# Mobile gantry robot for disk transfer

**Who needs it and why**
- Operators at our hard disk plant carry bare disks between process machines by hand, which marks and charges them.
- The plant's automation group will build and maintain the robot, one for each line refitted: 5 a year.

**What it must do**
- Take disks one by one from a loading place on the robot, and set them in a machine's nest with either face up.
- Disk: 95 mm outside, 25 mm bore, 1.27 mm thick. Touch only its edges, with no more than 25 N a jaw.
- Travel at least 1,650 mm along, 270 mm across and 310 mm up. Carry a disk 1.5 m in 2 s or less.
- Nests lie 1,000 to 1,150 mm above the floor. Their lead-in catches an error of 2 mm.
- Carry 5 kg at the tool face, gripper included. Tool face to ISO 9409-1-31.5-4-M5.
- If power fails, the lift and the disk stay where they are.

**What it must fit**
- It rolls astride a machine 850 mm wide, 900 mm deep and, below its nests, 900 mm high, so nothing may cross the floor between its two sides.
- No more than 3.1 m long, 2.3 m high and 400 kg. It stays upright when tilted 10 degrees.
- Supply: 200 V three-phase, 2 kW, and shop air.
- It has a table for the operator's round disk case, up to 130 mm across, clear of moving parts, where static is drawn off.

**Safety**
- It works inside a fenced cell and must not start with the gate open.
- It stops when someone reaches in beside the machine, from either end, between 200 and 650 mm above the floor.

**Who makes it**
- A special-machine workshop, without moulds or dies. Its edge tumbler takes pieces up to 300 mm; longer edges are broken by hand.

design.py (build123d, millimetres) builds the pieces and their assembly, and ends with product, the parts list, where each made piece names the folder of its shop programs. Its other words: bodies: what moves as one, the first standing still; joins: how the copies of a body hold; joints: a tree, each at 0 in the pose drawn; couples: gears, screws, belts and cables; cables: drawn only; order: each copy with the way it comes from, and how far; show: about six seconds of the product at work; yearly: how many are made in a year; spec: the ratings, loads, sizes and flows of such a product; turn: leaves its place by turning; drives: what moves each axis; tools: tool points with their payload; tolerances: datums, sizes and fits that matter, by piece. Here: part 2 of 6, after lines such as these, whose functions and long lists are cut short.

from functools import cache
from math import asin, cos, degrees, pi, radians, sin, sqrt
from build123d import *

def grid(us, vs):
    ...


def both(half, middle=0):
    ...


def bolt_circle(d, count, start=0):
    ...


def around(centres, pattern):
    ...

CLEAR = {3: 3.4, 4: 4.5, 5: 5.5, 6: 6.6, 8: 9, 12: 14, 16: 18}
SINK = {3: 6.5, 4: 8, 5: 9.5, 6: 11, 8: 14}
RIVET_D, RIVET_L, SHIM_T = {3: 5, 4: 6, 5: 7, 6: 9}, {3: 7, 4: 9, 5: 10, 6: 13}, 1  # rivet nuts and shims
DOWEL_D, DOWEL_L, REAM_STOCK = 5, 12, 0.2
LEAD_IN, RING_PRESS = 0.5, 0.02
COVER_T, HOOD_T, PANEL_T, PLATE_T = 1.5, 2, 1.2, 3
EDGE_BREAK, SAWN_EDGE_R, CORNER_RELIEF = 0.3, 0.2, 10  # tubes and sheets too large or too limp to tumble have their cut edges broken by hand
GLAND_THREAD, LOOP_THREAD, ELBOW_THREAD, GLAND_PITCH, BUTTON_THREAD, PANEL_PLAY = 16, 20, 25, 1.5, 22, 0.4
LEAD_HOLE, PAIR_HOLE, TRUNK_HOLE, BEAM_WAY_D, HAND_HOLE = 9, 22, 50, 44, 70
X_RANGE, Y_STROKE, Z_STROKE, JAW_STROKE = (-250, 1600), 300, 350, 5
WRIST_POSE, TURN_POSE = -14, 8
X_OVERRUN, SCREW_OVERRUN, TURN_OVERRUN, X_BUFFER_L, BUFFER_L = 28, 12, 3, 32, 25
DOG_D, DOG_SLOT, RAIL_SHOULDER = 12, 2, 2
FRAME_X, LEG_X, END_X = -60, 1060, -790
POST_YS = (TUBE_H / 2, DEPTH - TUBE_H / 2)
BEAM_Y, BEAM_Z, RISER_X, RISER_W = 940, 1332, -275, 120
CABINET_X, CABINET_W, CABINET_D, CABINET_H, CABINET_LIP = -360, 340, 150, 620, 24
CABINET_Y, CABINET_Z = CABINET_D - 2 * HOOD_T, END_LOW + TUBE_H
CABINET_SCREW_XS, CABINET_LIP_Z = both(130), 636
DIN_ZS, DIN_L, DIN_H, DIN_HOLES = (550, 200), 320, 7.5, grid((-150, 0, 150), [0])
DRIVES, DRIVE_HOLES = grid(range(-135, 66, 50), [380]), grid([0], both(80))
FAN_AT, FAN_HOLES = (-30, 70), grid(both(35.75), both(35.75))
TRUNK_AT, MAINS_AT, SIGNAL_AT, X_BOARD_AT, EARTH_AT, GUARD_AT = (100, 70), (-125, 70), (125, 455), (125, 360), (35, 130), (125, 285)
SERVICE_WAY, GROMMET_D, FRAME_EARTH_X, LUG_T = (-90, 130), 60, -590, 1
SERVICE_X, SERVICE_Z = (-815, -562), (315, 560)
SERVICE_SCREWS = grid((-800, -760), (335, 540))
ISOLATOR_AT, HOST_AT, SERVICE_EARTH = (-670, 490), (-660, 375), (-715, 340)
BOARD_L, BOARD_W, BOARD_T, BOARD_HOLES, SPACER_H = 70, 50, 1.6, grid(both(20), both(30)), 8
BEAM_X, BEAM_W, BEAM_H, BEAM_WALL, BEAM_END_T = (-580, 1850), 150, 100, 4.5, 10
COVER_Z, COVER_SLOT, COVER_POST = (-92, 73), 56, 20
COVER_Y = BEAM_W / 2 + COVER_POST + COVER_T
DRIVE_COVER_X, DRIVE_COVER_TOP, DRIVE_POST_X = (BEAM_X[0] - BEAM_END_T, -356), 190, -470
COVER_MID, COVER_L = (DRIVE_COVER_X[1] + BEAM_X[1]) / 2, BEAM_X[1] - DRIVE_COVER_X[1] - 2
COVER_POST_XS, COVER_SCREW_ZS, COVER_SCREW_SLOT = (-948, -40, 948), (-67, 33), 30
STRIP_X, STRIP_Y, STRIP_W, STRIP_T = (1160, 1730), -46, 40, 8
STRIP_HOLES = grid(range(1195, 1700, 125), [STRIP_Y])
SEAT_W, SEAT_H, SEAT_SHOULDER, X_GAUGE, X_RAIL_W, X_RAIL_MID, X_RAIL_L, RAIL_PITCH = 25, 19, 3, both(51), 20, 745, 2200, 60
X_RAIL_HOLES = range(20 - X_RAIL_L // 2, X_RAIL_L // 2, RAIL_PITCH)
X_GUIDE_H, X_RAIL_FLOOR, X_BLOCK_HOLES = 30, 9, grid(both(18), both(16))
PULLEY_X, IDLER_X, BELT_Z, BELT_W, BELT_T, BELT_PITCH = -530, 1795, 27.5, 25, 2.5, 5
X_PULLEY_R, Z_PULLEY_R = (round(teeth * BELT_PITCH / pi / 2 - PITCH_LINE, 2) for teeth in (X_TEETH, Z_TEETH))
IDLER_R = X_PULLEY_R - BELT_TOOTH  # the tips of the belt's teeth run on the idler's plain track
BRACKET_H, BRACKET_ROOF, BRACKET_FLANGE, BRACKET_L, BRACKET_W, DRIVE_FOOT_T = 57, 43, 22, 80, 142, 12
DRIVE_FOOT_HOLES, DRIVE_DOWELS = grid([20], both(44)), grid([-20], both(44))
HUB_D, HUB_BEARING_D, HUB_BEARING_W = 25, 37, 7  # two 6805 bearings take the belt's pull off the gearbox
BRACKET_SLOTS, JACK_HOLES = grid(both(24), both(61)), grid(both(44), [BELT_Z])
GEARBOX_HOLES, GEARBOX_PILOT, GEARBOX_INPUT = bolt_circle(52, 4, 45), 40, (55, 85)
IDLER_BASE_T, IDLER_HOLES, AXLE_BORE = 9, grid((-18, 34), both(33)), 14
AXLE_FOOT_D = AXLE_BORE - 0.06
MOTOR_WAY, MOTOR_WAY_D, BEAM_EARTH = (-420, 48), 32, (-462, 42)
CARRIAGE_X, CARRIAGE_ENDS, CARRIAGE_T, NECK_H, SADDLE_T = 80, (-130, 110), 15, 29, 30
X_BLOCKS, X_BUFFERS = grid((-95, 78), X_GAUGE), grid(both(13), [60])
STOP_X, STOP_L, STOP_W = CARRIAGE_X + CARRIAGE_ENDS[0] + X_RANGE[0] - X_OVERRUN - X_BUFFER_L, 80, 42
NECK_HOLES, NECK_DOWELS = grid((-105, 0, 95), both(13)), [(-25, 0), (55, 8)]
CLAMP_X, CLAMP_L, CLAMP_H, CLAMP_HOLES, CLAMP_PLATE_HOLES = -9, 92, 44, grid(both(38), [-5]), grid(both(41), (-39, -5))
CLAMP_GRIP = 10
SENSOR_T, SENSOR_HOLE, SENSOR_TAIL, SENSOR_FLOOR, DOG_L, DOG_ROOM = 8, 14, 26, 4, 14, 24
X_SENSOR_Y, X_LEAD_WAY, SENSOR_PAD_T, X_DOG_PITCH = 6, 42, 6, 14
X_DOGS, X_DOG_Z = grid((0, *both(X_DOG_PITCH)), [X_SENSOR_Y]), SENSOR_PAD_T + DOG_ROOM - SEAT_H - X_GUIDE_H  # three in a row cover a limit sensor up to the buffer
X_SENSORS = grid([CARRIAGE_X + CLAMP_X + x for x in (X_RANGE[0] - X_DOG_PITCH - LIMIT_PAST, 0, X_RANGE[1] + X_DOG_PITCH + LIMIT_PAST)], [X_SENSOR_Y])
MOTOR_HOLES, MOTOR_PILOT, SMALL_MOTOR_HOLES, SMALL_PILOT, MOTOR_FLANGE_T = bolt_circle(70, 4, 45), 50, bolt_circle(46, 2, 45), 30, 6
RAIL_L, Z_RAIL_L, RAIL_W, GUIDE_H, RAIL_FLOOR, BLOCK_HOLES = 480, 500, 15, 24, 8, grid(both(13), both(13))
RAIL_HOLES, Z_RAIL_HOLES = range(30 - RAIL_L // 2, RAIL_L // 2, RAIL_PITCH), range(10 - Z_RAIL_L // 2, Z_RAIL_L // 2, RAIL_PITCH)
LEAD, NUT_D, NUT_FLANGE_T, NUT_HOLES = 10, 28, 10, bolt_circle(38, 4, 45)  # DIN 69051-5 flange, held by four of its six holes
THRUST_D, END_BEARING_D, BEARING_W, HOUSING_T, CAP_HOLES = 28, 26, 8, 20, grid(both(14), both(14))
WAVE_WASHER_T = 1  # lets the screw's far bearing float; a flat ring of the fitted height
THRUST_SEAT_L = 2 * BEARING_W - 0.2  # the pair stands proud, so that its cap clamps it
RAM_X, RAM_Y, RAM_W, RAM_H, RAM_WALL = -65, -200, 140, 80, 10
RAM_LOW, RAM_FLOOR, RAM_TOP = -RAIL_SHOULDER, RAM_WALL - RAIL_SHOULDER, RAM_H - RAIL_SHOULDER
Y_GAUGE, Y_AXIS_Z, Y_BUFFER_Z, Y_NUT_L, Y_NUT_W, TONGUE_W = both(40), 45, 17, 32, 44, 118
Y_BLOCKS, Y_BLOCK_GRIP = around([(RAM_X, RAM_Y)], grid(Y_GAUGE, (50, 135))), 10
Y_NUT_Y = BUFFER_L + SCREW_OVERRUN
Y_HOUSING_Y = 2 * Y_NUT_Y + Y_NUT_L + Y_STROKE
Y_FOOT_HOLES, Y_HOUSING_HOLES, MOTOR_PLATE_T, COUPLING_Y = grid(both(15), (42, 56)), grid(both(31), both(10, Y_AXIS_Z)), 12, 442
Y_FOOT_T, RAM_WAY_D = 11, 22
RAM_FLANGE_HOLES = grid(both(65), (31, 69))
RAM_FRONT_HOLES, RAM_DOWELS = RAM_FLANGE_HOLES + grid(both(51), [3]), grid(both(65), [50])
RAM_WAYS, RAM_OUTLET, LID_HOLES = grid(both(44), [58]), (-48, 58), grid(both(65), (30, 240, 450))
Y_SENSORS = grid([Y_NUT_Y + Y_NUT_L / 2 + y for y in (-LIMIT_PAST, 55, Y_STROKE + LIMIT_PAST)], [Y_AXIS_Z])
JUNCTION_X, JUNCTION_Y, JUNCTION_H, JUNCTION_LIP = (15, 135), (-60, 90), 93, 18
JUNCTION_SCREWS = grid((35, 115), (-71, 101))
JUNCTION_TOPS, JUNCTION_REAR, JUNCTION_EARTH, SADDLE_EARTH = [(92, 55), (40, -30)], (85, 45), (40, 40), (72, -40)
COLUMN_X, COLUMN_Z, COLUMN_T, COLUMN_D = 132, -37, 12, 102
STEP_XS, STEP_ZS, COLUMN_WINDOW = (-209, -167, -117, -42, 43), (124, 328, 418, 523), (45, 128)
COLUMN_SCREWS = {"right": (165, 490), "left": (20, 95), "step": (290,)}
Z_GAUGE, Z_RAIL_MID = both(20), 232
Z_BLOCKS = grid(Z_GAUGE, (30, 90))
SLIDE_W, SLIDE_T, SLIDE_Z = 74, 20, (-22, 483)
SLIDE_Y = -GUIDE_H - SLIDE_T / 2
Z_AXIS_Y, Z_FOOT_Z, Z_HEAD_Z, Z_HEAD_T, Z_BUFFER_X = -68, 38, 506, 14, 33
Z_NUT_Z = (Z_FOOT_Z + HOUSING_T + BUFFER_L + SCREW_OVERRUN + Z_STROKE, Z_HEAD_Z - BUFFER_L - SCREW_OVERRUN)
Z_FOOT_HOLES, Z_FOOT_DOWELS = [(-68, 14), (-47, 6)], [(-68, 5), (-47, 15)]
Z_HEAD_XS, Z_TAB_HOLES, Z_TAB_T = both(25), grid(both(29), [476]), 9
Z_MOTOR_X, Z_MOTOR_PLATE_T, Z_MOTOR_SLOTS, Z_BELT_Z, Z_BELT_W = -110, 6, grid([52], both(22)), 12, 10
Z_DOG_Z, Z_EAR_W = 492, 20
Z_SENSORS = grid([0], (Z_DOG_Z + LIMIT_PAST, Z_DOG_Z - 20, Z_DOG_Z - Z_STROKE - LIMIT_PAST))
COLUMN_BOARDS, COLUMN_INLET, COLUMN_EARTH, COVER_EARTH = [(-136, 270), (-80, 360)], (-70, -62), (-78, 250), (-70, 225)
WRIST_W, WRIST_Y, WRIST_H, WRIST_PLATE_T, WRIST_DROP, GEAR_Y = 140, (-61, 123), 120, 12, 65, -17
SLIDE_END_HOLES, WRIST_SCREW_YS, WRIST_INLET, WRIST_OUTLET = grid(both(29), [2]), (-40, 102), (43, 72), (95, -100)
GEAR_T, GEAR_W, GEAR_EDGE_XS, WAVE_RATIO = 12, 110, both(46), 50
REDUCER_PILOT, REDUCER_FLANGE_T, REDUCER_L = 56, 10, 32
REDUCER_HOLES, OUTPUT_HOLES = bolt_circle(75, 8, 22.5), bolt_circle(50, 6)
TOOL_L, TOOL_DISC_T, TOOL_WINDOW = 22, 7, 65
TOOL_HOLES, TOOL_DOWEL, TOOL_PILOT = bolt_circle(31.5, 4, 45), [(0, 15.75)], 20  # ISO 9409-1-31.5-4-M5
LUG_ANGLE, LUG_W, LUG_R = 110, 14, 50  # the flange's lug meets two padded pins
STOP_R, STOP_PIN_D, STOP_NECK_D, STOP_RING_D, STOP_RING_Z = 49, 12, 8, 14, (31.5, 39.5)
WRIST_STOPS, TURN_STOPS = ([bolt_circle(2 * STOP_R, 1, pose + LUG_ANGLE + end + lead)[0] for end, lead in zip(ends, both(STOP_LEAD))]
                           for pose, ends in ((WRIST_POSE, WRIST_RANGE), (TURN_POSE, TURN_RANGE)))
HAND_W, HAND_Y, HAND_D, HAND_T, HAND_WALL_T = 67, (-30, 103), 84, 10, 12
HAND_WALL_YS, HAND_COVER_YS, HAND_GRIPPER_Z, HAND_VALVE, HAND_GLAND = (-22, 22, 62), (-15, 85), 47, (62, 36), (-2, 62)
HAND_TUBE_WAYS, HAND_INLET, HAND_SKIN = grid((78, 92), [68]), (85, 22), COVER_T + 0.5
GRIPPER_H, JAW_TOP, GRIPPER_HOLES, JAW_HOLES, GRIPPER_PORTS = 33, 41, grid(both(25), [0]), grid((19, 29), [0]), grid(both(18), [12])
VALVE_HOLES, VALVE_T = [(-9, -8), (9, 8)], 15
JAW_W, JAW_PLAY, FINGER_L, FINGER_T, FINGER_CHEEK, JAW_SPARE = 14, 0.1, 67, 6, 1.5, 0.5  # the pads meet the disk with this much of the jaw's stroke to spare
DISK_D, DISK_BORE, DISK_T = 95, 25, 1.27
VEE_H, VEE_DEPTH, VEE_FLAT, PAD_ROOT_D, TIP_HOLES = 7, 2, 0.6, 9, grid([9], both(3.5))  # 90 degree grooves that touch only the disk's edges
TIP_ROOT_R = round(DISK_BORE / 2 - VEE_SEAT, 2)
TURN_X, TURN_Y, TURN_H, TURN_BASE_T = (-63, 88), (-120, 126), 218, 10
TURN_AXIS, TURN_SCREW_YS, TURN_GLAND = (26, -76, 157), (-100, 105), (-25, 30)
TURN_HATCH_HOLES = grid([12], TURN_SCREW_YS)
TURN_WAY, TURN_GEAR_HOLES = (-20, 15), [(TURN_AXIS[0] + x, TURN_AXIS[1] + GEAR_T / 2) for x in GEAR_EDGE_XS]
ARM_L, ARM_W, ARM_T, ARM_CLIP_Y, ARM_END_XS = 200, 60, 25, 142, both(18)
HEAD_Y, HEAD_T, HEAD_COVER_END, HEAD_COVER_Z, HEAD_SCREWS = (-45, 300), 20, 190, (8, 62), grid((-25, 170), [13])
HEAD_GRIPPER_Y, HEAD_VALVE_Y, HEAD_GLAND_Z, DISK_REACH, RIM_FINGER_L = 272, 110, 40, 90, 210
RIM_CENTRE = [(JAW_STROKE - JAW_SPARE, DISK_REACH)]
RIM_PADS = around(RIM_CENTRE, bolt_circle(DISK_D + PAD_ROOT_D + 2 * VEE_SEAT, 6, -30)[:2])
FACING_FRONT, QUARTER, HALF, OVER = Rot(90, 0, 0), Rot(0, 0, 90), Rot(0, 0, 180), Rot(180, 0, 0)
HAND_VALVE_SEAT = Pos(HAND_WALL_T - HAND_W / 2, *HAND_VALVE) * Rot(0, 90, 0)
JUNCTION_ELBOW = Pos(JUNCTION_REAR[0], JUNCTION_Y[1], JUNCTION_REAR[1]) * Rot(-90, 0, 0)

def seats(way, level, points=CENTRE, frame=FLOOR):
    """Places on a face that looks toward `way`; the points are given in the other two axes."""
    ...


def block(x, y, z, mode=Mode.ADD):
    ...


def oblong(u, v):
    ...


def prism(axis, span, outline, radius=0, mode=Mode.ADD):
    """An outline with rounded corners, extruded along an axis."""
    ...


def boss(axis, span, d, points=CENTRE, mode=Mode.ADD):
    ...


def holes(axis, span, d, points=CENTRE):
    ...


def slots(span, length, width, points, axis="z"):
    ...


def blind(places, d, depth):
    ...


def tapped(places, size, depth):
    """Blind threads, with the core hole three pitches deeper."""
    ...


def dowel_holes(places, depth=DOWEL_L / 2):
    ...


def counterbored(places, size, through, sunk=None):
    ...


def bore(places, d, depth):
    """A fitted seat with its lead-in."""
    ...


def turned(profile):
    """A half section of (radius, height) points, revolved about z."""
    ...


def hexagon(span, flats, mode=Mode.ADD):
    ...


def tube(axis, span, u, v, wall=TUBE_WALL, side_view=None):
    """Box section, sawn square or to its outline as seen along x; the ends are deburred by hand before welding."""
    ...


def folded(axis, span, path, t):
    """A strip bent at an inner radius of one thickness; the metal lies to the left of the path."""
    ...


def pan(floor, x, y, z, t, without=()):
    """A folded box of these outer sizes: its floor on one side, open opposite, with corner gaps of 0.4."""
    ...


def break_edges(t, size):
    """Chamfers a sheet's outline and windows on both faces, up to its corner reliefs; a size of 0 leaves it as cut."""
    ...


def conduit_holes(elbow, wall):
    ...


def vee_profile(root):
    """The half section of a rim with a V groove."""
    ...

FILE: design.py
def make_cabinet(edge_break=EDGE_BREAK):
    half, front, back = CABINET_W / 2, HOOD_T - CABINET_D, (0, HOOD_T)
    inset = HOOD_T + 0.3
    with BuildPart() as cabinet:
        pan("+y", both(half), (front + 2 * HOOD_T, HOOD_T), (0, CABINET_H), HOOD_T)
        folded("z", (inset, CABINET_H - inset), [(half - HOOD_T, front + 20), (half - HOOD_T, front), (half + CABINET_LIP, front)], HOOD_T)
        folded("z", (inset, CABINET_H - inset), [(-half - CABINET_LIP, front), (HOOD_T - half, front), (HOOD_T - half, front + 20)], HOOD_T)
        folded("x", both(half - inset), [(front, CABINET_H + CABINET_LIP), (front, CABINET_H - HOOD_T), (front + 20, CABINET_H - HOOD_T)], HOOD_T)
        holes("y", (front, front + HOOD_T), CLEAR[6], grid(CABINET_SCREW_XS, [CABINET_LIP_Z]))
        holes("z", (0, HOOD_T), CLEAR[6], grid(CABINET_SCREW_XS, [POST_YS[0] - CABINET_Y]))
        holes("y", back, RIVET_D[4], around(grid([0], DIN_ZS), DIN_HOLES) + around(DRIVES, DRIVE_HOLES) + around([FAN_AT], FAN_HOLES))
        holes("y", back, CLEAR[4], [EARTH_AT])
        holes("y", back, RIVET_D[3], around([X_BOARD_AT], BOARD_HOLES))
        holes("y", back, 76, [FAN_AT])
        holes("y", back, GROMMET_D, [TRUNK_AT, SIGNAL_AT])
        holes("y", back, GLAND_THREAD + PANEL_PLAY, [MAINS_AT])
        holes("y", back, BUTTON_THREAD + PANEL_PLAY, [GUARD_AT])
        holes("x", (-half, HOOD_T - half), GROMMET_D, [SERVICE_WAY])
        break_edges(HOOD_T, edge_break)
    return cabinet.part


def make_service_panel():
    height = SERVICE_Z[1] - SERVICE_Z[0]
    origin = [(-SERVICE_X[0], -SERVICE_Z[0])]
    with BuildPart() as panel:
        block((0, SERVICE_X[1] - SERVICE_X[0]), (-PLATE_T, 0), (0, height))
        folded("x", (85, 205), [(90, height + 12), (-PLATE_T, height + 12), (-PLATE_T, height - 10)], PLATE_T)
        holes("y", (-PLATE_T, 0), CLEAR[5], around(origin, SERVICE_SCREWS))
        holes("y", (-PLATE_T, 0), BUTTON_THREAD + PANEL_PLAY, around(origin, [ISOLATOR_AT, HOST_AT]))
        holes("y", (-PLATE_T, 0), CLEAR[4], around(origin, [SERVICE_EARTH]))
    return panel.part


# Beam


def make_beam_tube():
    top, bottom = (-BEAM_WALL, 0), (-BEAM_H, BEAM_WALL - BEAM_H)
    with BuildPart() as beam:
        tube("x", BEAM_X, both(BEAM_W / 2), (-BEAM_H, 0), BEAM_WALL)
        holes("z", bottom, BEAM_WAY_D, grid((RISER_X, LEG_X), [0]))
        holes("y", (0, BEAM_W / 2), HAND_HOLE, grid((RISER_X, LEG_X), [-BEAM_H / 2]))  # the cables are turned by hand here, behind the rear cover
        holes("z", bottom, RIVET_D[6], STRIP_HOLES)
        holes("z", top, RIVET_D[6], around([(PULLEY_X, 0)], BRACKET_SLOTS) + around([(IDLER_X, 0)], IDLER_HOLES))
        holes("z", top, RIVET_D[4], [BEAM_EARTH])
        holes("z", top, LEAD_HOLE, around(X_SENSORS, [(X_LEAD_WAY, 0)]))
        holes("z", top, MOTOR_WAY_D, [MOTOR_WAY])
    return beam.part


def make_beam_strip(edge_break=EDGE_BREAK):
    with BuildPart() as strip:
        prism("z", (-STRIP_T, 0), oblong(STRIP_X, both(STRIP_W / 2, STRIP_Y)), 3)
        holes("z", (-STRIP_T, 0), CLEAR[6], STRIP_HOLES)
        break_edges(STRIP_T, edge_break)
    return strip.part


def make_rail_seat():
    inner, outer = -X_RAIL_W / 2, SEAT_W - X_RAIL_W / 2
    with BuildPart() as seat:  # milled from square bar after welding, which takes up the tube's bow; the rail is pushed against the shoulder
        block(both(X_RAIL_L / 2), (inner, outer), (0, SEAT_H))
        block(both(X_RAIL_L / 2), (X_RAIL_W / 2, outer), (0, SEAT_H + SEAT_SHOULDER))
        holes("z", (0, SEAT_H), 5, grid(X_RAIL_HOLES, [0]))
    return seat.part


def make_sensor_pad():
    with BuildPart() as pad:  # faced in one setting with the rail seats
        block((-8, SENSOR_TAIL), both(8), (0, SENSOR_PAD_T))
        holes("z", (0, SENSOR_PAD_T), 3, [(SENSOR_HOLE, 0)])
    return pad.part


def make_idler_end():
    with BuildPart() as end:
        prism("x", (0, BEAM_END_T), oblong(both(COVER_Y), (-BEAM_H, COVER_Z[1])), 3)
        holes("x", (0, BEAM_END_T), 6, X_BUFFERS)
    return end.part


def make_drive_end():
    with BuildPart() as end:
        prism("x", (-BEAM_END_T, 0), oblong(both(COVER_Y - 2 * COVER_T), (-BEAM_H, COVER_Z[1])), 3)
        holes("x", (-BEAM_END_T, 0), 10, JACK_HOLES)
    return end.part


def make_cover_post():
    with BuildPart() as post:
        block(both(COVER_POST / 2), both(COVER_POST / 2), (COVER_SCREW_ZS[0] - 13, COVER_SCREW_ZS[1] + 13))
        tapped(seats("-y", -COVER_POST / 2, grid([0], COVER_SCREW_ZS)), 5, 11)
    return post.part


def make_stop_post():
    with BuildPart() as post:
        block((-STOP_L, 0), both(STOP_W / 2), (0, COVER_Z[1]))
        tapped(seats("+x", 0, X_BUFFERS), 6, 11)
    return post.part


def make_beam_cover(edge_break=EDGE_BREAK):
    with BuildPart() as cover:
        folded("x", both(COVER_L / 2), [(-COVER_SLOT / 2, COVER_Z[1]), (-COVER_Y, COVER_Z[1]), (-COVER_Y, COVER_Z[0])], COVER_T)
        holes("y", both(5, -COVER_Y), CLEAR[6], grid(COVER_POST_XS[:2], COVER_SCREW_ZS))
        slots(both(5, -COVER_Y), COVER_SCREW_SLOT, CLEAR[6], grid(COVER_POST_XS[2:], COVER_SCREW_ZS), "y")
        break_edges(COVER_T, edge_break)
    return cover.part


def make_drive_cover_cheek(edge_break=EDGE_BREAK):
    with BuildPart() as cheek:
        prism("y", both(COVER_T / 2), oblong([x - DRIVE_POST_X for x in DRIVE_COVER_X], (COVER_Z[0], DRIVE_COVER_TOP)), 2 * COVER_T)
        holes("y", both(COVER_T), CLEAR[6], grid([0], COVER_SCREW_ZS))
        break_edges(COVER_T, edge_break)
    return cheek.part


def make_drive_cover_top(edge_break=EDGE_BREAK):
    left, right = (x - DRIVE_POST_X for x in DRIVE_COVER_X)
    with BuildPart() as top:
        folded("y", both(COVER_Y - COVER_T), [(right, COVER_Z[1] + 1), (right, DRIVE_COVER_TOP), (left, DRIVE_COVER_TOP), (left, COVER_Z[1] + 1)], COVER_T)
        break_edges(COVER_T, edge_break)
    return top.part


# Traverse drive and carriage


def make_drive_bracket():
    with BuildPart() as bracket:
        block(both(BRACKET_L / 2), both(BRACKET_W / 2), (DRIVE_FOOT_T, BRACKET_FLANGE))
        block(both(BRACKET_L / 2), both(52), (DRIVE_FOOT_T, BRACKET_H))
        block(both(BRACKET_L / 2), both(36), (DRIVE_FOOT_T, BRACKET_ROOF), Mode.SUBTRACT)
        slots((DRIVE_FOOT_T, BRACKET_FLANGE), 17, 7, BRACKET_SLOTS)
        bore(seats("+z", BRACKET_H), GEARBOX_PILOT, 3.5)
        bore(seats("-z", BRACKET_ROOF), HUB_BEARING_D, BRACKET_H - BRACKET_ROOF)  # the upper bearing floats
        counterbored(seats("-z", BRACKET_ROOF, GEARBOX_HOLES), 5, BRACKET_H - BRACKET_ROOF, 5)
        tapped(seats("-x", -BRACKET_L / 2, JACK_HOLES), 8, 22)
        tapped(seats("-z", DRIVE_FOOT_T, DRIVE_FOOT_HOLES), 5, 11)
        dowel_holes(seats("-z", DRIVE_FOOT_T, DRIVE_DOWELS))
    return bracket.part


def make_drive_foot():
    with BuildPart() as foot:
        block(both(BRACKET_L / 2), both(BRACKET_W / 2), (0, DRIVE_FOOT_T))
        slots((0, DRIVE_FOOT_T), 17, 7, BRACKET_SLOTS)
        bore(seats("+z", DRIVE_FOOT_T), HUB_BEARING_D, HUB_BEARING_W)
        holes("z", (0, DRIVE_FOOT_T), HUB_BEARING_D - 3)
        counterbored(seats("-z", 0, DRIVE_FOOT_HOLES), 5, DRIVE_FOOT_T)
        holes("z", (0, DRIVE_FOOT_T), DOWEL_D, DRIVE_DOWELS)
    return foot.part


def make_idler_base():
    with BuildPart() as base:
        prism("z", (0, IDLER_BASE_T), oblong((-28, 45), both(39)), 4)
        holes("z", (0, IDLER_BASE_T), CLEAR[6], IDLER_HOLES)
        bore(seats("+z", IDLER_BASE_T), AXLE_BORE, IDLER_BASE_T)
    return base.part


def make_idler_axle():
    low, high = both(9, BELT_Z)
    foot, seat = AXLE_FOOT_D / 2, 15 / 2  # the seat of two 6002 bearings
    with BuildPart() as axle:
        turned([(0, 0.5), (foot - LEAD_IN, 0.5), (foot, 1), (foot, IDLER_BASE_T), (9.5, IDLER_BASE_T), (9.5, low), (seat, low),
                (seat, high - 1), (seat - LEAD_IN, high - 0.5), (0, high - 0.5)])
        tapped(seats("+z", high - 0.5), 6, 10)
    return axle.part


def make_idler():
    rim, half, seat = X_PULLEY_R + 3, BELT_W / 2 + 0.5, (32 - RING_PRESS) / 2
    with BuildPart() as idler:
        turned([(seat + LEAD_IN, -half - 1.5), (rim, -half - 1.5), (rim, -half), (IDLER_R, -half), (IDLER_R, half), (rim, half), (rim, half + 1.5),
                (14, half + 1.5), (14, 9), (seat, 9), (seat, -half - 1)])
    return idler.part


def make_carriage_plate():
    with BuildPart() as plate:
        prism("z", (0, CARRIAGE_T), oblong(CARRIAGE_ENDS, both(73)), 4)
        block(CARRIAGE_ENDS, both(COVER_SLOT / 2 - 3), (0, NECK_H))
        counterbored(seats("+z", CARRIAGE_T, around(X_BLOCKS, X_BLOCK_HOLES)), 5, CARRIAGE_T, 5)
        tapped(seats("+z", NECK_H, NECK_HOLES), 8, 16)
        dowel_holes(seats("+z", NECK_H, NECK_DOWELS))
        counterbored(seats("+z", NECK_H, around([(CLAMP_X, 0)], CLAMP_HOLES)), 5, NECK_H, NECK_H - CLAMP_GRIP)
    return plate.part


def make_belt_clamp():
    with BuildPart() as clamp:
        block(both(CLAMP_L / 2), (-X_PULLEY_R, -6), (-CLAMP_H, 0))
        block(both(CLAMP_L / 2), (-6, 15), (X_DOG_Z, 0))
        with Locations((0, -X_PULLEY_R, -CLAMP_H / 2)), GridLocations(BELT_PITCH, 0, 14, 1):
            Box(3.2, 4.4, CLAMP_H, mode=Mode.SUBTRACT)  # gaps for seven 5M teeth of each belt end
        tapped(seats("+z", 0, CLAMP_HOLES), 5, 12)
        tapped(seats("-y", -X_PULLEY_R, CLAMP_PLATE_HOLES), 4, 8)
        tapped(seats("-z", X_DOG_Z, X_DOGS), 5, 9)
    return clamp.part


def make_clamp_plate():
    with BuildPart() as plate:
        prism("y", (-PLATE_T, 0), oblong(both(CLAMP_L / 2), (-CLAMP_H, -0.5)), 2)
        holes("y", (-PLATE_T, 0), CLEAR[4], CLAMP_PLATE_HOLES)
    return plate.part


def make_sensor_dog(slotted=True):
    with BuildPart() as dog:
        turned([(0, -7), (2, -7), (2.5, -6.5), (2.5, -1.6), (1.9, -1.6), (1.9, 0), (DOG_D / 2, 0), (DOG_D / 2, DOG_L - LEAD_IN), (DOG_D / 2 - LEAD_IN, DOG_L), (0, DOG_L)])
        if slotted:
            block(both(DOG_D), both(DOG_SLOT / 2), (DOG_L - DOG_SLOT, DOG_L), Mode.SUBTRACT)  # screwdriver slot
    return dog.part


def make_saddle():
    (left, right), front = both(TONGUE_W / 2, RAM_X), RAM_Y + 2 * SCREW_OVERRUN
    with BuildPart() as saddle:
        prism("z", (-SADDLE_T, 0), [(left, front), (right, front), (right, -80), (JUNCTION_X[1], -80), (JUNCTION_X[1], 110), (left, 110)], 7)
        counterbored(seats("+z", 0, NECK_HOLES), 8, SADDLE_T)
        holes("z", (-SADDLE_T, 0), DOWEL_D, NECK_DOWELS)
        holes("z", (-SADDLE_T, 0), SINK[6], around([(CLAMP_X, 0)], CLAMP_HOLES))  # for the belt clamp's screws, reached with ram lid and junction box lifted
        counterbored(seats("-z", -SADDLE_T, around(Y_BLOCKS, BLOCK_HOLES)), 4, SADDLE_T, SADDLE_T - Y_BLOCK_GRIP)
        tapped(seats("+z", 0, around([(RAM_X, RAM_Y + Y_NUT_Y)], Y_FOOT_HOLES)), 5, 11)
        tapped(seats("+z", 0, JUNCTION_SCREWS), 3, 7.5)
        tapped(seats("+z", 0, [SADDLE_EARTH]), 4, 8.5)
    return saddle.part


def make_junction_box():
    front, rear = JUNCTION_Y
    span = (JUNCTION_X[0] + COVER_T + 0.3, JUNCTION_X[1] - COVER_T - 0.3)
    with BuildPart() as box:
        pan("+z", JUNCTION_X, JUNCTION_Y, (2 * COVER_T, JUNCTION_H), COVER_T)
        folded("x", span, [(front, 20), (front, COVER_T), (front - JUNCTION_LIP, COVER_T)], COVER_T)
        folded("x", span, [(rear + JUNCTION_LIP, COVER_T), (rear, COVER_T), (rear, 20)], COVER_T)
        holes("z", (0, COVER_T), CLEAR[3], JUNCTION_SCREWS)
        holes("z", both(5, JUNCTION_H), LOOP_THREAD + PANEL_PLAY, JUNCTION_TOPS[:1])
        holes("z", both(5, JUNCTION_H), ELBOW_THREAD + PANEL_PLAY, JUNCTION_TOPS[1:])
        conduit_holes(JUNCTION_ELBOW, COVER_T)
        holes("y", both(5, rear), CLEAR[4], [JUNCTION_EARTH])
    return box.part


# Cross ram


def make_ram():
    half, inside, length = RAM_W / 2, RAM_W / 2 - RAM_WALL, (0, RAIL_L)
    with BuildPart() as ram:
        block(both(half), length, (RAM_LOW, RAM_TOP))
        block(both(inside), length, (RAM_FLOOR, RAM_TOP), Mode.SUBTRACT)
        block(both(Y_GAUGE[1] + RAIL_W / 2), length, (RAM_LOW, 0), Mode.SUBTRACT)  # each rail lies against a shoulder
        prism("z", (0, RAM_FLOOR), oblong(both(Y_NUT_W / 2 + 3), (14, Y_HOUSING_Y - 14)), 7, Mode.SUBTRACT)
        holes("z", (0, RAM_FLOOR), 4, grid(Y_GAUGE, [RAIL_L / 2 + y for y in RAIL_HOLES]))
        tapped(seats("-y", 0, RAM_FRONT_HOLES) + seats("+y", RAIL_L, RAM_FLANGE_HOLES), 5, 11)
        blind(seats("-y", 0, RAM_DOWELS) + seats("+y", RAIL_L, RAM_DOWELS), DOWEL_D, DOWEL_L / 2 + 1)
        tapped(seats("+z", RAM_TOP, LID_HOLES), 3, 7.5)
        holes("x", (inside, half), 3, around(Y_SENSORS, [(SENSOR_HOLE, 0)]))
        holes("x", (-half, -inside), LEAD_HOLE, around(Y_SENSORS, [(SENSOR_HOLE, 0)]))  # driver access
    return ram.part


def make_ram_lid(edge_break=EDGE_BREAK):
    with BuildPart() as lid:
        prism("z", (0, COVER_T), oblong(both(RAM_W / 2), (1, RAIL_L - 1)), 2)
        holes("z", (0, COVER_T), CLEAR[3], LID_HOLES)
        break_edges(COVER_T, edge_break)
    return lid.part


def make_y_nut_bracket():
    wing = RAM_W / 2 - RAM_WALL - DOG_ROOM
    with BuildPart() as bracket:
        block(both(Y_NUT_W / 2), (0, Y_NUT_L), (-GUIDE_H, Y_AXIS_Z + 20))
        block(both(Y_NUT_W / 2), (0, 64), (-GUIDE_H, Y_FOOT_T - GUIDE_H))
        block((0, wing), (0, Y_NUT_L), (Y_AXIS_Z - 9, Y_AXIS_Z + 20))
        fillet(bracket.edges().filter_by(Axis.Y).sort_by_distance((Y_NUT_W / 2, Y_NUT_L / 2, Y_AXIS_Z - 9))[0], 10.5)
        bore(seats("-y", 0, [(0, Y_AXIS_Z)]), NUT_D, Y_NUT_L)
        tapped(seats("-y", 0, around([(0, Y_AXIS_Z)], NUT_HOLES)), 5, 11)
        holes("z", (-GUIDE_H, 0), CLEAR[5], Y_FOOT_HOLES)  # tightened last, with the nut run up to the bearing housing
        tapped(seats("+x", wing, [(Y_NUT_L / 2, Y_AXIS_Z)]), 5, 9)
    return bracket.part


def thrust_seat(face):
    """The seat of a 7001 pair and the threads of its cap."""
    bore([face], THRUST_D, THRUST_SEAT_L)
    blind([face], 23, HOUSING_T)
    tapped(seats("+z", 0, CAP_HOLES, face), 4, 10.5)


def make_y_bearing_housing():
    length, axis, top = RAIL_L - Y_HOUSING_Y, [(0, Y_AXIS_Z)], Y_AXIS_Z + 27
    with BuildPart() as housing:  # a bell round the coupling; its spigot and the motor's share one bore of the motor plate
        prism("y", (0, length), oblong(both(37), (RAM_FLOOR + 2, top)), 2)
        boss("y", (length, length + 4), MOTOR_PILOT - 0.04, axis)
        holes("y", (HOUSING_T, length + 4), 38, axis)
        thrust_seat(seats("-y", 0, axis)[0])
        holes("z", (Y_AXIS_Z, top), 12, grid([0], [COUPLING_Y - Y_HOUSING_Y + y for y in (7, 28)]))  # key access to the coupling's clamps
        tapped(seats("+y", length, Y_HOUSING_HOLES), 5, 11)
        tapped(seats("-y", 0, [(0, Y_BUFFER_Z)]), 5, 9)
    return housing.part


def make_bearing_cap():
    with BuildPart() as cap:
        prism("z", (-PLATE_T, 0), oblong(both(20), both(20)), 4)
        holes("z", (-PLATE_T, 0), 24)
        holes("z", (-PLATE_T, 0), CLEAR[4], CAP_HOLES)
    return cap.part


def make_y_motor_plate():
    through = (0, MOTOR_PLATE_T)
    with BuildPart() as plate:
        prism("y", through, oblong(both(RAM_W / 2), (RAM_LOW, RAM_TOP)), 2)
        bore(seats("+y", MOTOR_PLATE_T, [(0, Y_AXIS_Z)]), MOTOR_PILOT, MOTOR_PLATE_T)
        holes("y", through, 5, around([(0, Y_AXIS_Z)], MOTOR_HOLES))
        counterbored(seats("+y", MOTOR_PLATE_T, Y_HOUSING_HOLES), 5, MOTOR_PLATE_T)
        holes("y", through, CLEAR[5], RAM_FLANGE_HOLES)
        holes("y", through, DOWEL_D, RAM_DOWELS)
        holes("y", through, RAM_WAY_D, [RAM_OUTLET])
    return plate.part


# Column and lift


def make_column_plate():
    through, ram = (0, COLUMN_T), [(-COLUMN_X, -COLUMN_Z)]
    xs = [x + inset for x, inset in zip(STEP_XS, (COVER_T, COVER_T, 5, 3, -COVER_T))]
    zs = [z - inset for z, inset in zip(STEP_ZS, (6, 6, 6, 3))]
    stairs = [(x, z) for k, z in enumerate(zs) for x in xs[k:k + 2]]
    with BuildPart() as plate:
        prism("y", through, [(xs[0], 0), *stairs, (xs[-1], 0)], 7)
        counterbored(seats("+y", COLUMN_T, around(Z_BLOCKS, BLOCK_HOLES)), 4, COLUMN_T, 6)
        counterbored(seats("+y", COLUMN_T, around([(0, Z_FOOT_Z)], Z_FOOT_HOLES)), 6, COLUMN_T)
        counterbored(seats("+y", COLUMN_T, grid(Z_HEAD_XS, [Z_HEAD_Z + Z_HEAD_T / 2])), 5, COLUMN_T)
        counterbored(seats("-y", 0, around(ram, RAM_FRONT_HOLES)), 5, COLUMN_T)
        holes("y", through, DOWEL_D, around(ram, RAM_DOWELS) + around([(0, Z_FOOT_Z)], Z_FOOT_DOWELS))
        holes("y", through, RAM_WAY_D, around(ram, RAM_WAYS))
        bore(seats("+y", COLUMN_T, around(ram, [(0, Y_AXIS_Z)])), END_BEARING_D, BEARING_W + WAVE_WASHER_T)
        holes("y", through, 22, around(ram, [(0, Y_AXIS_Z)]))
        holes("y", through, 5, around(ram, [(0, Y_BUFFER_Z)]))
        holes("y", through, 3, around(Z_SENSORS, [(-SENSOR_HOLE, 0)]) + around(COLUMN_BOARDS, BOARD_HOLES))
        holes("y", through, 4, [COLUMN_EARTH])
        tapped(column_cover_seats(COVER_T), 3, 7.5)
    return plate.part


def column_cover_seats(inset=0):
    return (seats("+x", STEP_XS[-1] - inset, grid([COLUMN_T / 2], COLUMN_SCREWS["right"]))
            + seats("-x", STEP_XS[0] + inset, grid([COLUMN_T / 2], COLUMN_SCREWS["left"]))
            + seats("-x", STEP_XS[1] + inset, grid([COLUMN_T / 2], COLUMN_SCREWS["step"])))


def column_stairs():
    return [(STEP_XS[0], 0)] + [(x, z) for k, z in enumerate(STEP_ZS) for x in STEP_XS[k:k + 2]]


def make_column_front(edge_break=EDGE_BREAK):
    right, window = STEP_XS[-1], STEP_XS[-2]
    with BuildPart() as front:
        prism("y", (-COLUMN_D, COVER_T - COLUMN_D), column_stairs()[:-1] + [(right - 10, STEP_ZS[-1]), (right - 10, 0)])
        folded("z", (0, STEP_ZS[-1]), [(window, -COLUMN_D), (right, -COLUMN_D), (right, COLUMN_T)], COVER_T)
        block((window, right), (-COLUMN_D, COLUMN_T), COLUMN_WINDOW, Mode.SUBTRACT)
        block((window, right), (SLIDE_Y - SLIDE_T / 2, COLUMN_T), (0, COLUMN_WINDOW[0]), Mode.SUBTRACT)
        blind(column_cover_seats()[:2], CLEAR[3], COVER_T)
        break_edges(COVER_T, edge_break)
    return front.part


def make_column_side(edge_break=EDGE_BREAK):
    path = column_stairs()[:-1] + [(STEP_XS[-1] - 2 * COVER_T, STEP_ZS[-1])]
    with BuildPart() as side:
        folded("y", (COVER_T - COLUMN_D, COLUMN_T), path[::-1], COVER_T)
        blind(column_cover_seats()[2:], CLEAR[3], COVER_T)
        holes("z", both(5, STEP_ZS[2]), ELBOW_THREAD + PANEL_PLAY, [COLUMN_INLET])
        holes("x", both(5, STEP_XS[1]), CLEAR[4], [COVER_EARTH])
        break_edges(COVER_T, edge_break)
    return side.part


def make_column_floor(edge_break=EDGE_BREAK):
    left, right, front = STEP_XS[0] + COVER_T, STEP_XS[-1] - COVER_T, COVER_T - COLUMN_D
    slide_x, slide_y = -SLIDE_W / 2 - 3, SLIDE_Y - SLIDE_T / 2 - 3
    with BuildPart() as floor:  # guards the lift's belt
        prism("z", (0, COVER_T), [(left, front), (right, front), (right, slide_y), (slide_x, slide_y), (slide_x, -1), (left, -1)], 2)
        break_edges(COVER_T, edge_break)
    return floor.part


def make_z_foot():
    back = -Z_AXIS_Y
    with BuildPart() as foot:
        prism("z", (0, HOUSING_T), [(-75, back), (-75, -30), (40, -30), (40, 21), (-40, 21), (-40, back)])
        fillet(foot.edges().filter_by(Axis.Z).sort_by_distance((-40, 21, HOUSING_T / 2))[0], 7)
        thrust_seat(seats("-z", 0)[0])
        tapped(seats("+y", back, Z_FOOT_HOLES), 6, 12)
        blind(seats("+y", back, Z_FOOT_DOWELS), DOWEL_D, DOWEL_L / 2 + 1)
        tapped(seats("-z", 0, around([(Z_MOTOR_X, 0)], Z_MOTOR_SLOTS)), 5, 12)
        tapped(seats("+z", HOUSING_T, [(Z_BUFFER_X, 0)]), 5, 9)
    return foot.part


def make_z_head():
    with BuildPart() as head:
        prism("z", (0, Z_HEAD_T), oblong((-38, 40), (-21, -Z_AXIS_Y)), 2)
        prism("z", (0, Z_HEAD_T), oblong(both(Z_EAR_W / 2 + 5), (20, -Z_AXIS_Y - 6)), 7, Mode.SUBTRACT)  # the slide's ear and dog rise into this window
        bore(seats("-z", 0), END_BEARING_D, BEARING_W + WAVE_WASHER_T)
        holes("z", (0, Z_HEAD_T), 22)
        holes("z", (0, Z_HEAD_T), 5, [(Z_BUFFER_X, 0)])
        tapped(seats("+y", -Z_AXIS_Y, grid(Z_HEAD_XS, [Z_HEAD_T / 2])), 5, 11)
    return head.part


def make_z_motor_plate():
    through = (-Z_MOTOR_PLATE_T, 0)
    with BuildPart() as plate:
        prism("z", through, oblong((-32, 66), both(31)), 4)
        bore(seats("+z", 0), MOTOR_PILOT, Z_MOTOR_PLATE_T)
        holes("z", through, 5, MOTOR_HOLES)
        slots(through, 11, CLEAR[5], Z_MOTOR_SLOTS)
    return plate.part


def make_z_slide():
    with BuildPart() as slide:
        block(both(SLIDE_W / 2), both(SLIDE_T / 2), SLIDE_Z)
        block(both(Z_EAR_W / 2), both(SLIDE_T / 2), (SLIDE_Z[1], Z_DOG_Z + 7))
        fillet([slide.edges().filter_by(Axis.Y).sort_by_distance((x, 0, SLIDE_Z[1]))[0] for x in both(Z_EAR_W / 2)], 7)
        for side in (-1, 1):  # each rail lies against a shoulder
            block((side * (Z_GAUGE[1] + RAIL_W / 2), side * SLIDE_W / 2), (0, SLIDE_T / 2 + RAIL_SHOULDER), SLIDE_Z)
        tapped(seats("+y", SLIDE_T / 2, grid(Z_GAUGE, [Z_RAIL_MID + z for z in Z_RAIL_HOLES])), 4, 9.5)
        tapped(seats("+y", SLIDE_T / 2, [(0, Z_DOG_Z)]), 5, 9)
        tapped(seats("-y", -SLIDE_T / 2, Z_TAB_HOLES), 6, 12.5)
        tapped(seats("-z", SLIDE_Z[0], SLIDE_END_HOLES), 6, 12)
    return slide.part


def make_z_nut_bracket():
    back, height = SLIDE_Y - SLIDE_T / 2 - Z_AXIS_Y, Z_NUT_Z[1] - Z_NUT_Z[0]
    with BuildPart() as bracket:
        block((-SLIDE_W / 2, 39), (-20, back), (0, height))
        block((-SLIDE_W / 2, 39), (back - Z_TAB_T, back), (0, SLIDE_Z[1] - Z_NUT_Z[0]))
        bore(seats("-z", 0), NUT_D, height)
        tapped(seats("-z", 0, NUT_HOLES), 5, 11)
        holes("y", (0, back), CLEAR[6], around([(0, -Z_NUT_Z[0])], Z_TAB_HOLES))
    return bracket.part


# Wrist and hand


def wrist_cover_seats(inset=0):
    points = grid(WRIST_SCREW_YS, [-7])
    return seats("+x", WRIST_W / 2 - inset, points) + seats("-x", inset - WRIST_W / 2, points)


def wrist_front_seats(inset=0):
    return seats("-y", WRIST_Y[0] + inset, grid(both(55), [-7]))


def make_wrist_plate():
    through = (-WRIST_PLATE_T, 0)
    with BuildPart() as plate:
        prism("z", through, oblong(both(WRIST_W / 2 - COVER_T), (WRIST_Y[0] + COVER_T, WRIST_Y[1] - 2)), 2)
        counterbored(seats("-z", -WRIST_PLATE_T, SLIDE_END_HOLES), 6, WRIST_PLATE_T)
        counterbored(seats("+z", 0, grid(GEAR_EDGE_XS, [GEAR_Y + GEAR_T / 2])), 5, WRIST_PLATE_T)
        holes("z", through, LOOP_THREAD, [WRIST_INLET])
        tapped(wrist_cover_seats(COVER_T) + wrist_front_seats(COVER_T), 3, 7.5)
    return plate.part

def gear_plate(edge, stops):
    """Carries motor, strain wave unit and stop pins; it is screwed on by the edge at this height."""
    with BuildPart() as plate:
        prism("z", (-GEAR_T, 0), oblong(both(GEAR_W / 2), (-50, edge) if edge > 0 else (edge, 46)), 2)
        bore(seats("+z", 0), REDUCER_PILOT, 3)
        bore(seats("-z", -GEAR_T), SMALL_PILOT, GEAR_T)
        holes("z", (-GEAR_T, 0), 4, REDUCER_HOLES + SMALL_MOTOR_HOLES)
        counterbored(seats("-z", -GEAR_T, stops), 6, GEAR_T)
        tapped(seats("+y" if edge > 0 else "-y", edge, grid(GEAR_EDGE_XS, [-GEAR_T / 2])), 5, 11.5)
    return plate.part


def make_wrist_gear_plate():
    return gear_plate(WRIST_DROP - WRIST_PLATE_T, WRIST_STOPS)


def make_turn_gear_plate():
    return gear_plate(TURN_BASE_T - TURN_AXIS[2], TURN_STOPS)


def make_wrist_cover():
    with BuildPart() as cover:
        pan("-z", both(WRIST_W / 2), WRIST_Y, (-WRIST_H, -2), COVER_T, without=["-y"])
        holes("x", both(5, -WRIST_W / 2), GLAND_THREAD + PANEL_PLAY, [WRIST_OUTLET])
        blind(wrist_cover_seats(), CLEAR[3], COVER_T)
    return cover.part


def make_wrist_front():
    through = (WRIST_Y[0], WRIST_Y[0] + COVER_T)
    with BuildPart() as front:
        prism("y", through, oblong(both(WRIST_W / 2 - 2), (2 - WRIST_H, -2)), 2)
        holes("y", through, TOOL_WINDOW, [(0, -WRIST_DROP)])
        blind(wrist_front_seats(), CLEAR[3], COVER_T)
    return front.part


def make_tool_flange():
    disc = 31
    with BuildPart() as flange:
        with BuildSketch() as outline:
            Circle(disc)
            Rectangle(LUG_R, LUG_W, rotation=LUG_ANGLE, align=(Align.MIN, Align.CENTER))
            fillet(outline.vertices().sort_by_distance((*bolt_circle(2 * disc, 1, LUG_ANGLE)[0], 0))[:2], 7)
        extrude(amount=TOOL_DISC_T)
        boss("z", (0, TOOL_L), 40)
        bore(seats("+z", TOOL_L), TOOL_PILOT, TOOL_L)
        holes("z", (0, TOOL_DISC_T), CLEAR[4], OUTPUT_HOLES)
        tapped(seats("+z", TOOL_L, TOOL_HOLES), 5, 11.5)
        dowel_holes(seats("+z", TOOL_L, TOOL_DOWEL))
    return flange.part


def make_stop_pin():
    r, neck, (low, high) = STOP_PIN_D / 2, STOP_NECK_D / 2, STOP_RING_Z
    with BuildPart() as pin:
        turned([(0, 0), (r, 0), (r, low), (neck, low), (neck, high), (neck + 0.75, high), (neck + 0.75, high + 1), (neck + 0.25, high + 1.5), (0, high + 1.5)])
        tapped(seats("-z", 0), 6, 16.5)
    return pin.part


def tool_spigot():
    """Mates with the ISO 9409-1 flange, with 0.08 of play."""
    boss("z", (-4, 0), TOOL_PILOT - 0.08)


def make_hand_plate():
    with BuildPart() as plate:
        prism("z", (0, HAND_T), oblong(both(HAND_W / 2), HAND_Y), 2)
        tool_spigot()
        holes("z", (0, HAND_T), CLEAR[5], TOOL_HOLES)
        holes("z", (0, HAND_T), DOWEL_D, TOOL_DOWEL)
        counterbored(seats("-z", 0, grid([(HAND_WALL_T - HAND_W) / 2], HAND_WALL_YS)), 4, HAND_T)
        tapped(seats("+x", HAND_W / 2, grid(HAND_COVER_YS, [HAND_T / 2])), 3, 7.5)
    return plate.part


def make_hand_wall():
    through = (-HAND_W / 2, HAND_WALL_T - HAND_W / 2)
    with BuildPart() as wall:
        block(through, HAND_Y, (HAND_T, HAND_D))
        tapped(seats("-z", HAND_T, grid([sum(through) / 2], HAND_WALL_YS)), 4, 8)
        holes("x", through, CLEAR[5], [(y, HAND_GRIPPER_Z + z) for z, y in GRIPPER_HOLES])
        holes("x", through, CLEAR[6], HAND_TUBE_WAYS)
        holes("x", through, GLAND_THREAD, [HAND_INLET])
        blind(seats("+z", 0, VALVE_HOLES, HAND_VALVE_SEAT), 3, HAND_WALL_T)
    return wall.part


def make_hand_cover():
    with BuildPart() as cover:
        pan("+x", (-HAND_W / 2, HAND_W / 2 + COVER_T), (HAND_Y[0] - HAND_SKIN, HAND_Y[1] + HAND_SKIN), (0, HAND_D + HAND_SKIN), COVER_T, without=["-z"])
        holes("x", both(5, HAND_W / 2), CLEAR[3], grid(HAND_COVER_YS, [HAND_T / 2]))
        holes("y", both(5, HAND_Y[0]), GLAND_THREAD + PANEL_PLAY, [HAND_GLAND])
    return cover.part


def make_bore_finger():
    inner = JAW_STROKE + 0.5
    with BuildPart() as finger:
        prism("y", both(JAW_W / 2), [(inner, 0), (34, 0), (34, FINGER_T), (13, FINGER_T), (13, FINGER_L), (inner, FINGER_L)])
        fillet(finger.edges().filter_by(Axis.Y).sort_by_distance((13, 0, FINGER_T))[0], 2.1)
        holes("z", (0, FINGER_T), CLEAR[4], JAW_HOLES)
        tapped(seats("+z", FINGER_L, TIP_HOLES), 3, 7.5)
    return finger.part


def make_bore_tip():
    with BuildPart() as tip:  # its groove follows the disk's bore; its origin is the disk's axis
        turned([(0, 0), *vee_profile(TIP_ROOT_R), (0, VEE_H)])
        block((JAW_STROKE, DISK_BORE), both(JAW_W / 2), (0, VEE_H), Mode.INTERSECT)
        holes("z", (0, VEE_H), CLEAR[3], around([(-JAW_SPARE, 0)], TIP_HOLES))
    return tip.part


# Turn-over unit


def turn_cover_seats(inset=0):
    points = grid(TURN_SCREW_YS, [TURN_BASE_T / 2])
    return seats("+x", TURN_X[1] - inset, points) + seats("-x", TURN_X[0] + inset, points)


def make_turn_base():
    with BuildPart() as base:
        prism("z", (0, TURN_BASE_T), oblong((TURN_X[0] + COVER_T, TURN_X[1] - COVER_T), (TURN_Y[0] + 2, TURN_Y[1] - 2)), 4)
        holes("z", (0, TURN_BASE_T), TRUNK_HOLE, [TURN_WAY])
        holes("z", (0, TURN_BASE_T), CLEAR[5], TURN_GEAR_HOLES)
        tapped(turn_cover_seats(COVER_T), 3, 7.5)
    return base.part


def make_turn_cover(edge_break=EDGE_BREAK):
    with BuildPart() as cover:
        pan("+x", TURN_X, TURN_Y, (0, TURN_H), COVER_T, without=["-z"])
        holes("z", both(5, TURN_H), CLEAR[3], around([(TURN_X[0], 0)], TURN_HATCH_HOLES))
        holes("y", both(5, TURN_Y[0]), TOOL_WINDOW, [TURN_AXIS[::2]])
        with Locations(Pos(TURN_AXIS[0], TURN_Y[0], TURN_AXIS[2]) * FACING_FRONT * Rot(0, 0, TURN_POSE + LUG_ANGLE)):
            Box(LUG_R + 2, LUG_W + 8, 10, align=(Align.MIN, Align.CENTER, Align.CENTER), mode=Mode.SUBTRACT)  # lets the flange's lug in, behind the arm
        holes("y", both(5, TURN_Y[0]), GLAND_THREAD + PANEL_PLAY, [TURN_GLAND])
        blind(turn_cover_seats()[:2], CLEAR[3], COVER_T)
        break_edges(COVER_T, edge_break)
    return cover.part


def make_turn_cheek(edge_break=EDGE_BREAK):
    top = TURN_H - COVER_T
    with BuildPart() as cheek:  # a hatch to the motor and its plugs
        folded("y", (TURN_Y[0] + 2, TURN_Y[1] - 2), [(20, top), (0, top), (0, 0)], COVER_T)
        holes("z", (top - COVER_T, top), RIVET_D[3], TURN_HATCH_HOLES)
        holes("x", (0, COVER_T), CLEAR[3], grid(TURN_SCREW_YS, [TURN_BASE_T / 2]))
        break_edges(COVER_T, edge_break)
    return cheek.part


def make_turn_arm():
    with BuildPart() as arm:
        block(both(ARM_W / 2), (0, ARM_L), (0, ARM_T))
        boss("z", (0, ARM_T), ARM_W)
        tool_spigot()
        prism("z", (0, ARM_T - 6), oblong(both(ARM_W / 2 - 14), (40, ARM_L - 25)), 7, Mode.SUBTRACT)
        counterbored(seats("+z", ARM_T, TOOL_HOLES), 5, ARM_T, ARM_T - HAND_T)
        dowel_holes(seats("-z", 0, TOOL_DOWEL), DOWEL_L / 2 + 1)
        tapped(seats("+y", ARM_L, grid(ARM_END_XS, [ARM_T / 2])), 6, 12)
        tapped(seats("-x", -ARM_W / 2, [(ARM_CLIP_Y, ARM_T / 2)]), 3, 7.5)
    return arm.part


def head_cover_seats(proud=0):
    return seats("+x", ARM_W / 2 + proud, HEAD_SCREWS) + seats("-x", -ARM_W / 2 - proud, HEAD_SCREWS)


def make_head_bar():
    with BuildPart() as bar:
        prism("z", (0, HEAD_T), oblong(both(ARM_W / 2), HEAD_Y), 2)
        counterbored(seats("+z", HEAD_T, grid(ARM_END_XS, [0])), 6, HEAD_T, HEAD_T / 2)
        holes("z", (0, HEAD_T), CLEAR[5], around([(0, HEAD_GRIPPER_Y)], GRIPPER_HOLES))
        tapped(seats("+z", HEAD_T, around([(0, HEAD_VALVE_Y)], VALVE_HOLES)) + head_cover_seats(), 3, 7.5)
    return bar.part


def make_head_cover(edge_break=EDGE_BREAK):
    with BuildPart() as cover:
        pan("+z", both(ARM_W / 2 + COVER_T), (HEAD_Y[0] - HAND_SKIN, HEAD_COVER_END), HEAD_COVER_Z, COVER_T, without=["+y"])
        holes("y", both(5, HEAD_Y[0]), GLAND_THREAD + PANEL_PLAY, [(0, HEAD_GLAND_Z)])
        blind(head_cover_seats(COVER_T), CLEAR[3], COVER_T)
        break_edges(COVER_T, edge_break)
    return cover.part


def make_rim_finger():
    through = both(FINGER_T / 2 + FINGER_CHEEK)
    outline = [(12, -14), (36, -14), (36, 25), (62, DISK_REACH - 35), (62, DISK_REACH + 35), (42, RIM_FINGER_L), (28, RIM_FINGER_L), (28, DISK_REACH - 48), (12, 22)]
    with BuildPart() as finger:
        prism("z", through, outline, 6.5)
        holes("z", through, DISK_D + 3, RIM_CENTRE)
        for side in (-1, 1):  # a slot that straddles the jaw takes the grip's moment; one in each face serves left and right
            block((0, 40), both((JAW_W + JAW_PLAY) / 2), (side * FINGER_T / 2, side * FINGER_T), Mode.SUBTRACT)
        holes("z", through, CLEAR[4], JAW_HOLES)
        holes("z", through, 3, RIM_PADS)
    return finger.part


def make_rim_pad():
    with BuildPart() as pad:
        turned([(CLEAR[3] / 2, 0), *vee_profile(PAD_ROOT_D / 2), (CLEAR[3] / 2, VEE_H)])
    return pad.part


def make_sensor_board():
    with BuildPart() as board:
        block(both(BOARD_W / 2), both(BOARD_L / 2), (0, BOARD_T))
        holes("z", (0, BOARD_T), 3.2, BOARD_HOLES)
    return board.part


# Bought: fasteners and bearings

CAP_HEADS = {3: (5.5, 2.5), 4: (7, 3), 5: (8.5, 4), 6: (10, 5), 8: (13, 6), 12: (18, 10)}


@cache
def make_screw(kind, size, length):
    r, tip = size / 2, min(0.12 * size, 0.6)
    if kind == "Cap":
        head, key = CAP_HEADS[size][0] / 2, CAP_HEADS[size][1]
        crown = [(head, 0), (head, 0.9 * size), (head - 0.1 * size, size), (0, size)]
    elif kind == "Button":
        crown, key = [(0.95 * size, 0), (0.95 * size, 0.08 * size), (0.8 * size, 0.3 * size), (0.4 * size, 0.55 * size), (0, 0.55 * size)], r + 0.5
    else:
        crown, key = [(0, 0)], r
    with BuildPart() as screw:
        turned([(0, -length), (r - tip, -length), (r, tip - length), (r, 0), *crown])
        hexagon((crown[-1][1] - 0.4 * size, crown[-1][1]), key, Mode.SUBTRACT)
    return screw.part


def make_nut(thread, flats, height):
    with BuildPart() as nut:
        hexagon((0, height), flats)
        holes("z", (0, height), thread)
    return nut.part


def make_ring(inside, outside, width):
    with BuildPart() as ring:
        turned(oblong((inside / 2, outside / 2), (0, width)))
    return ring.part


def make_bearing_ring(d, race, width):
    play = 0.04 * (d > race)
    land, groove, (low, high) = race / 2 + play, race / 2 - 0.8 + play, both(0.7 - play, width / 2)
    with BuildPart() as ring:
        turned([(d / 2, 0), (land, 0), (land, low), (groove, low), (groove, high), (land, high), (land, width), (d / 2, width)])
    return ring.part


def make_rivet_nut(size):
    with BuildPart() as nut:  # its flush rim, and the bulge that setting raises behind the wall, are left off
        turned(oblong((size / 2, RIVET_D[size] / 2), (-RIVET_L[size], 0)))
        holes("z", (size + 1 - RIVET_L[size], 0), CLEAR[size])
    return nut.part


def make_dowel():
    with BuildPart() as dowel:
        boss("z", (0, DOWEL_L), DOWEL_D)
        chamfer(dowel.edges().filter_by(GeomType.CIRCLE), LEAD_IN)
    return dowel.part


def make_lock_nut():
    with BuildPart() as nut:
        boss("z", (-5, 0), 17)
        hexagon((-12, -5), 17)
        holes("z", (-12, 0), 12)
    return nut.part
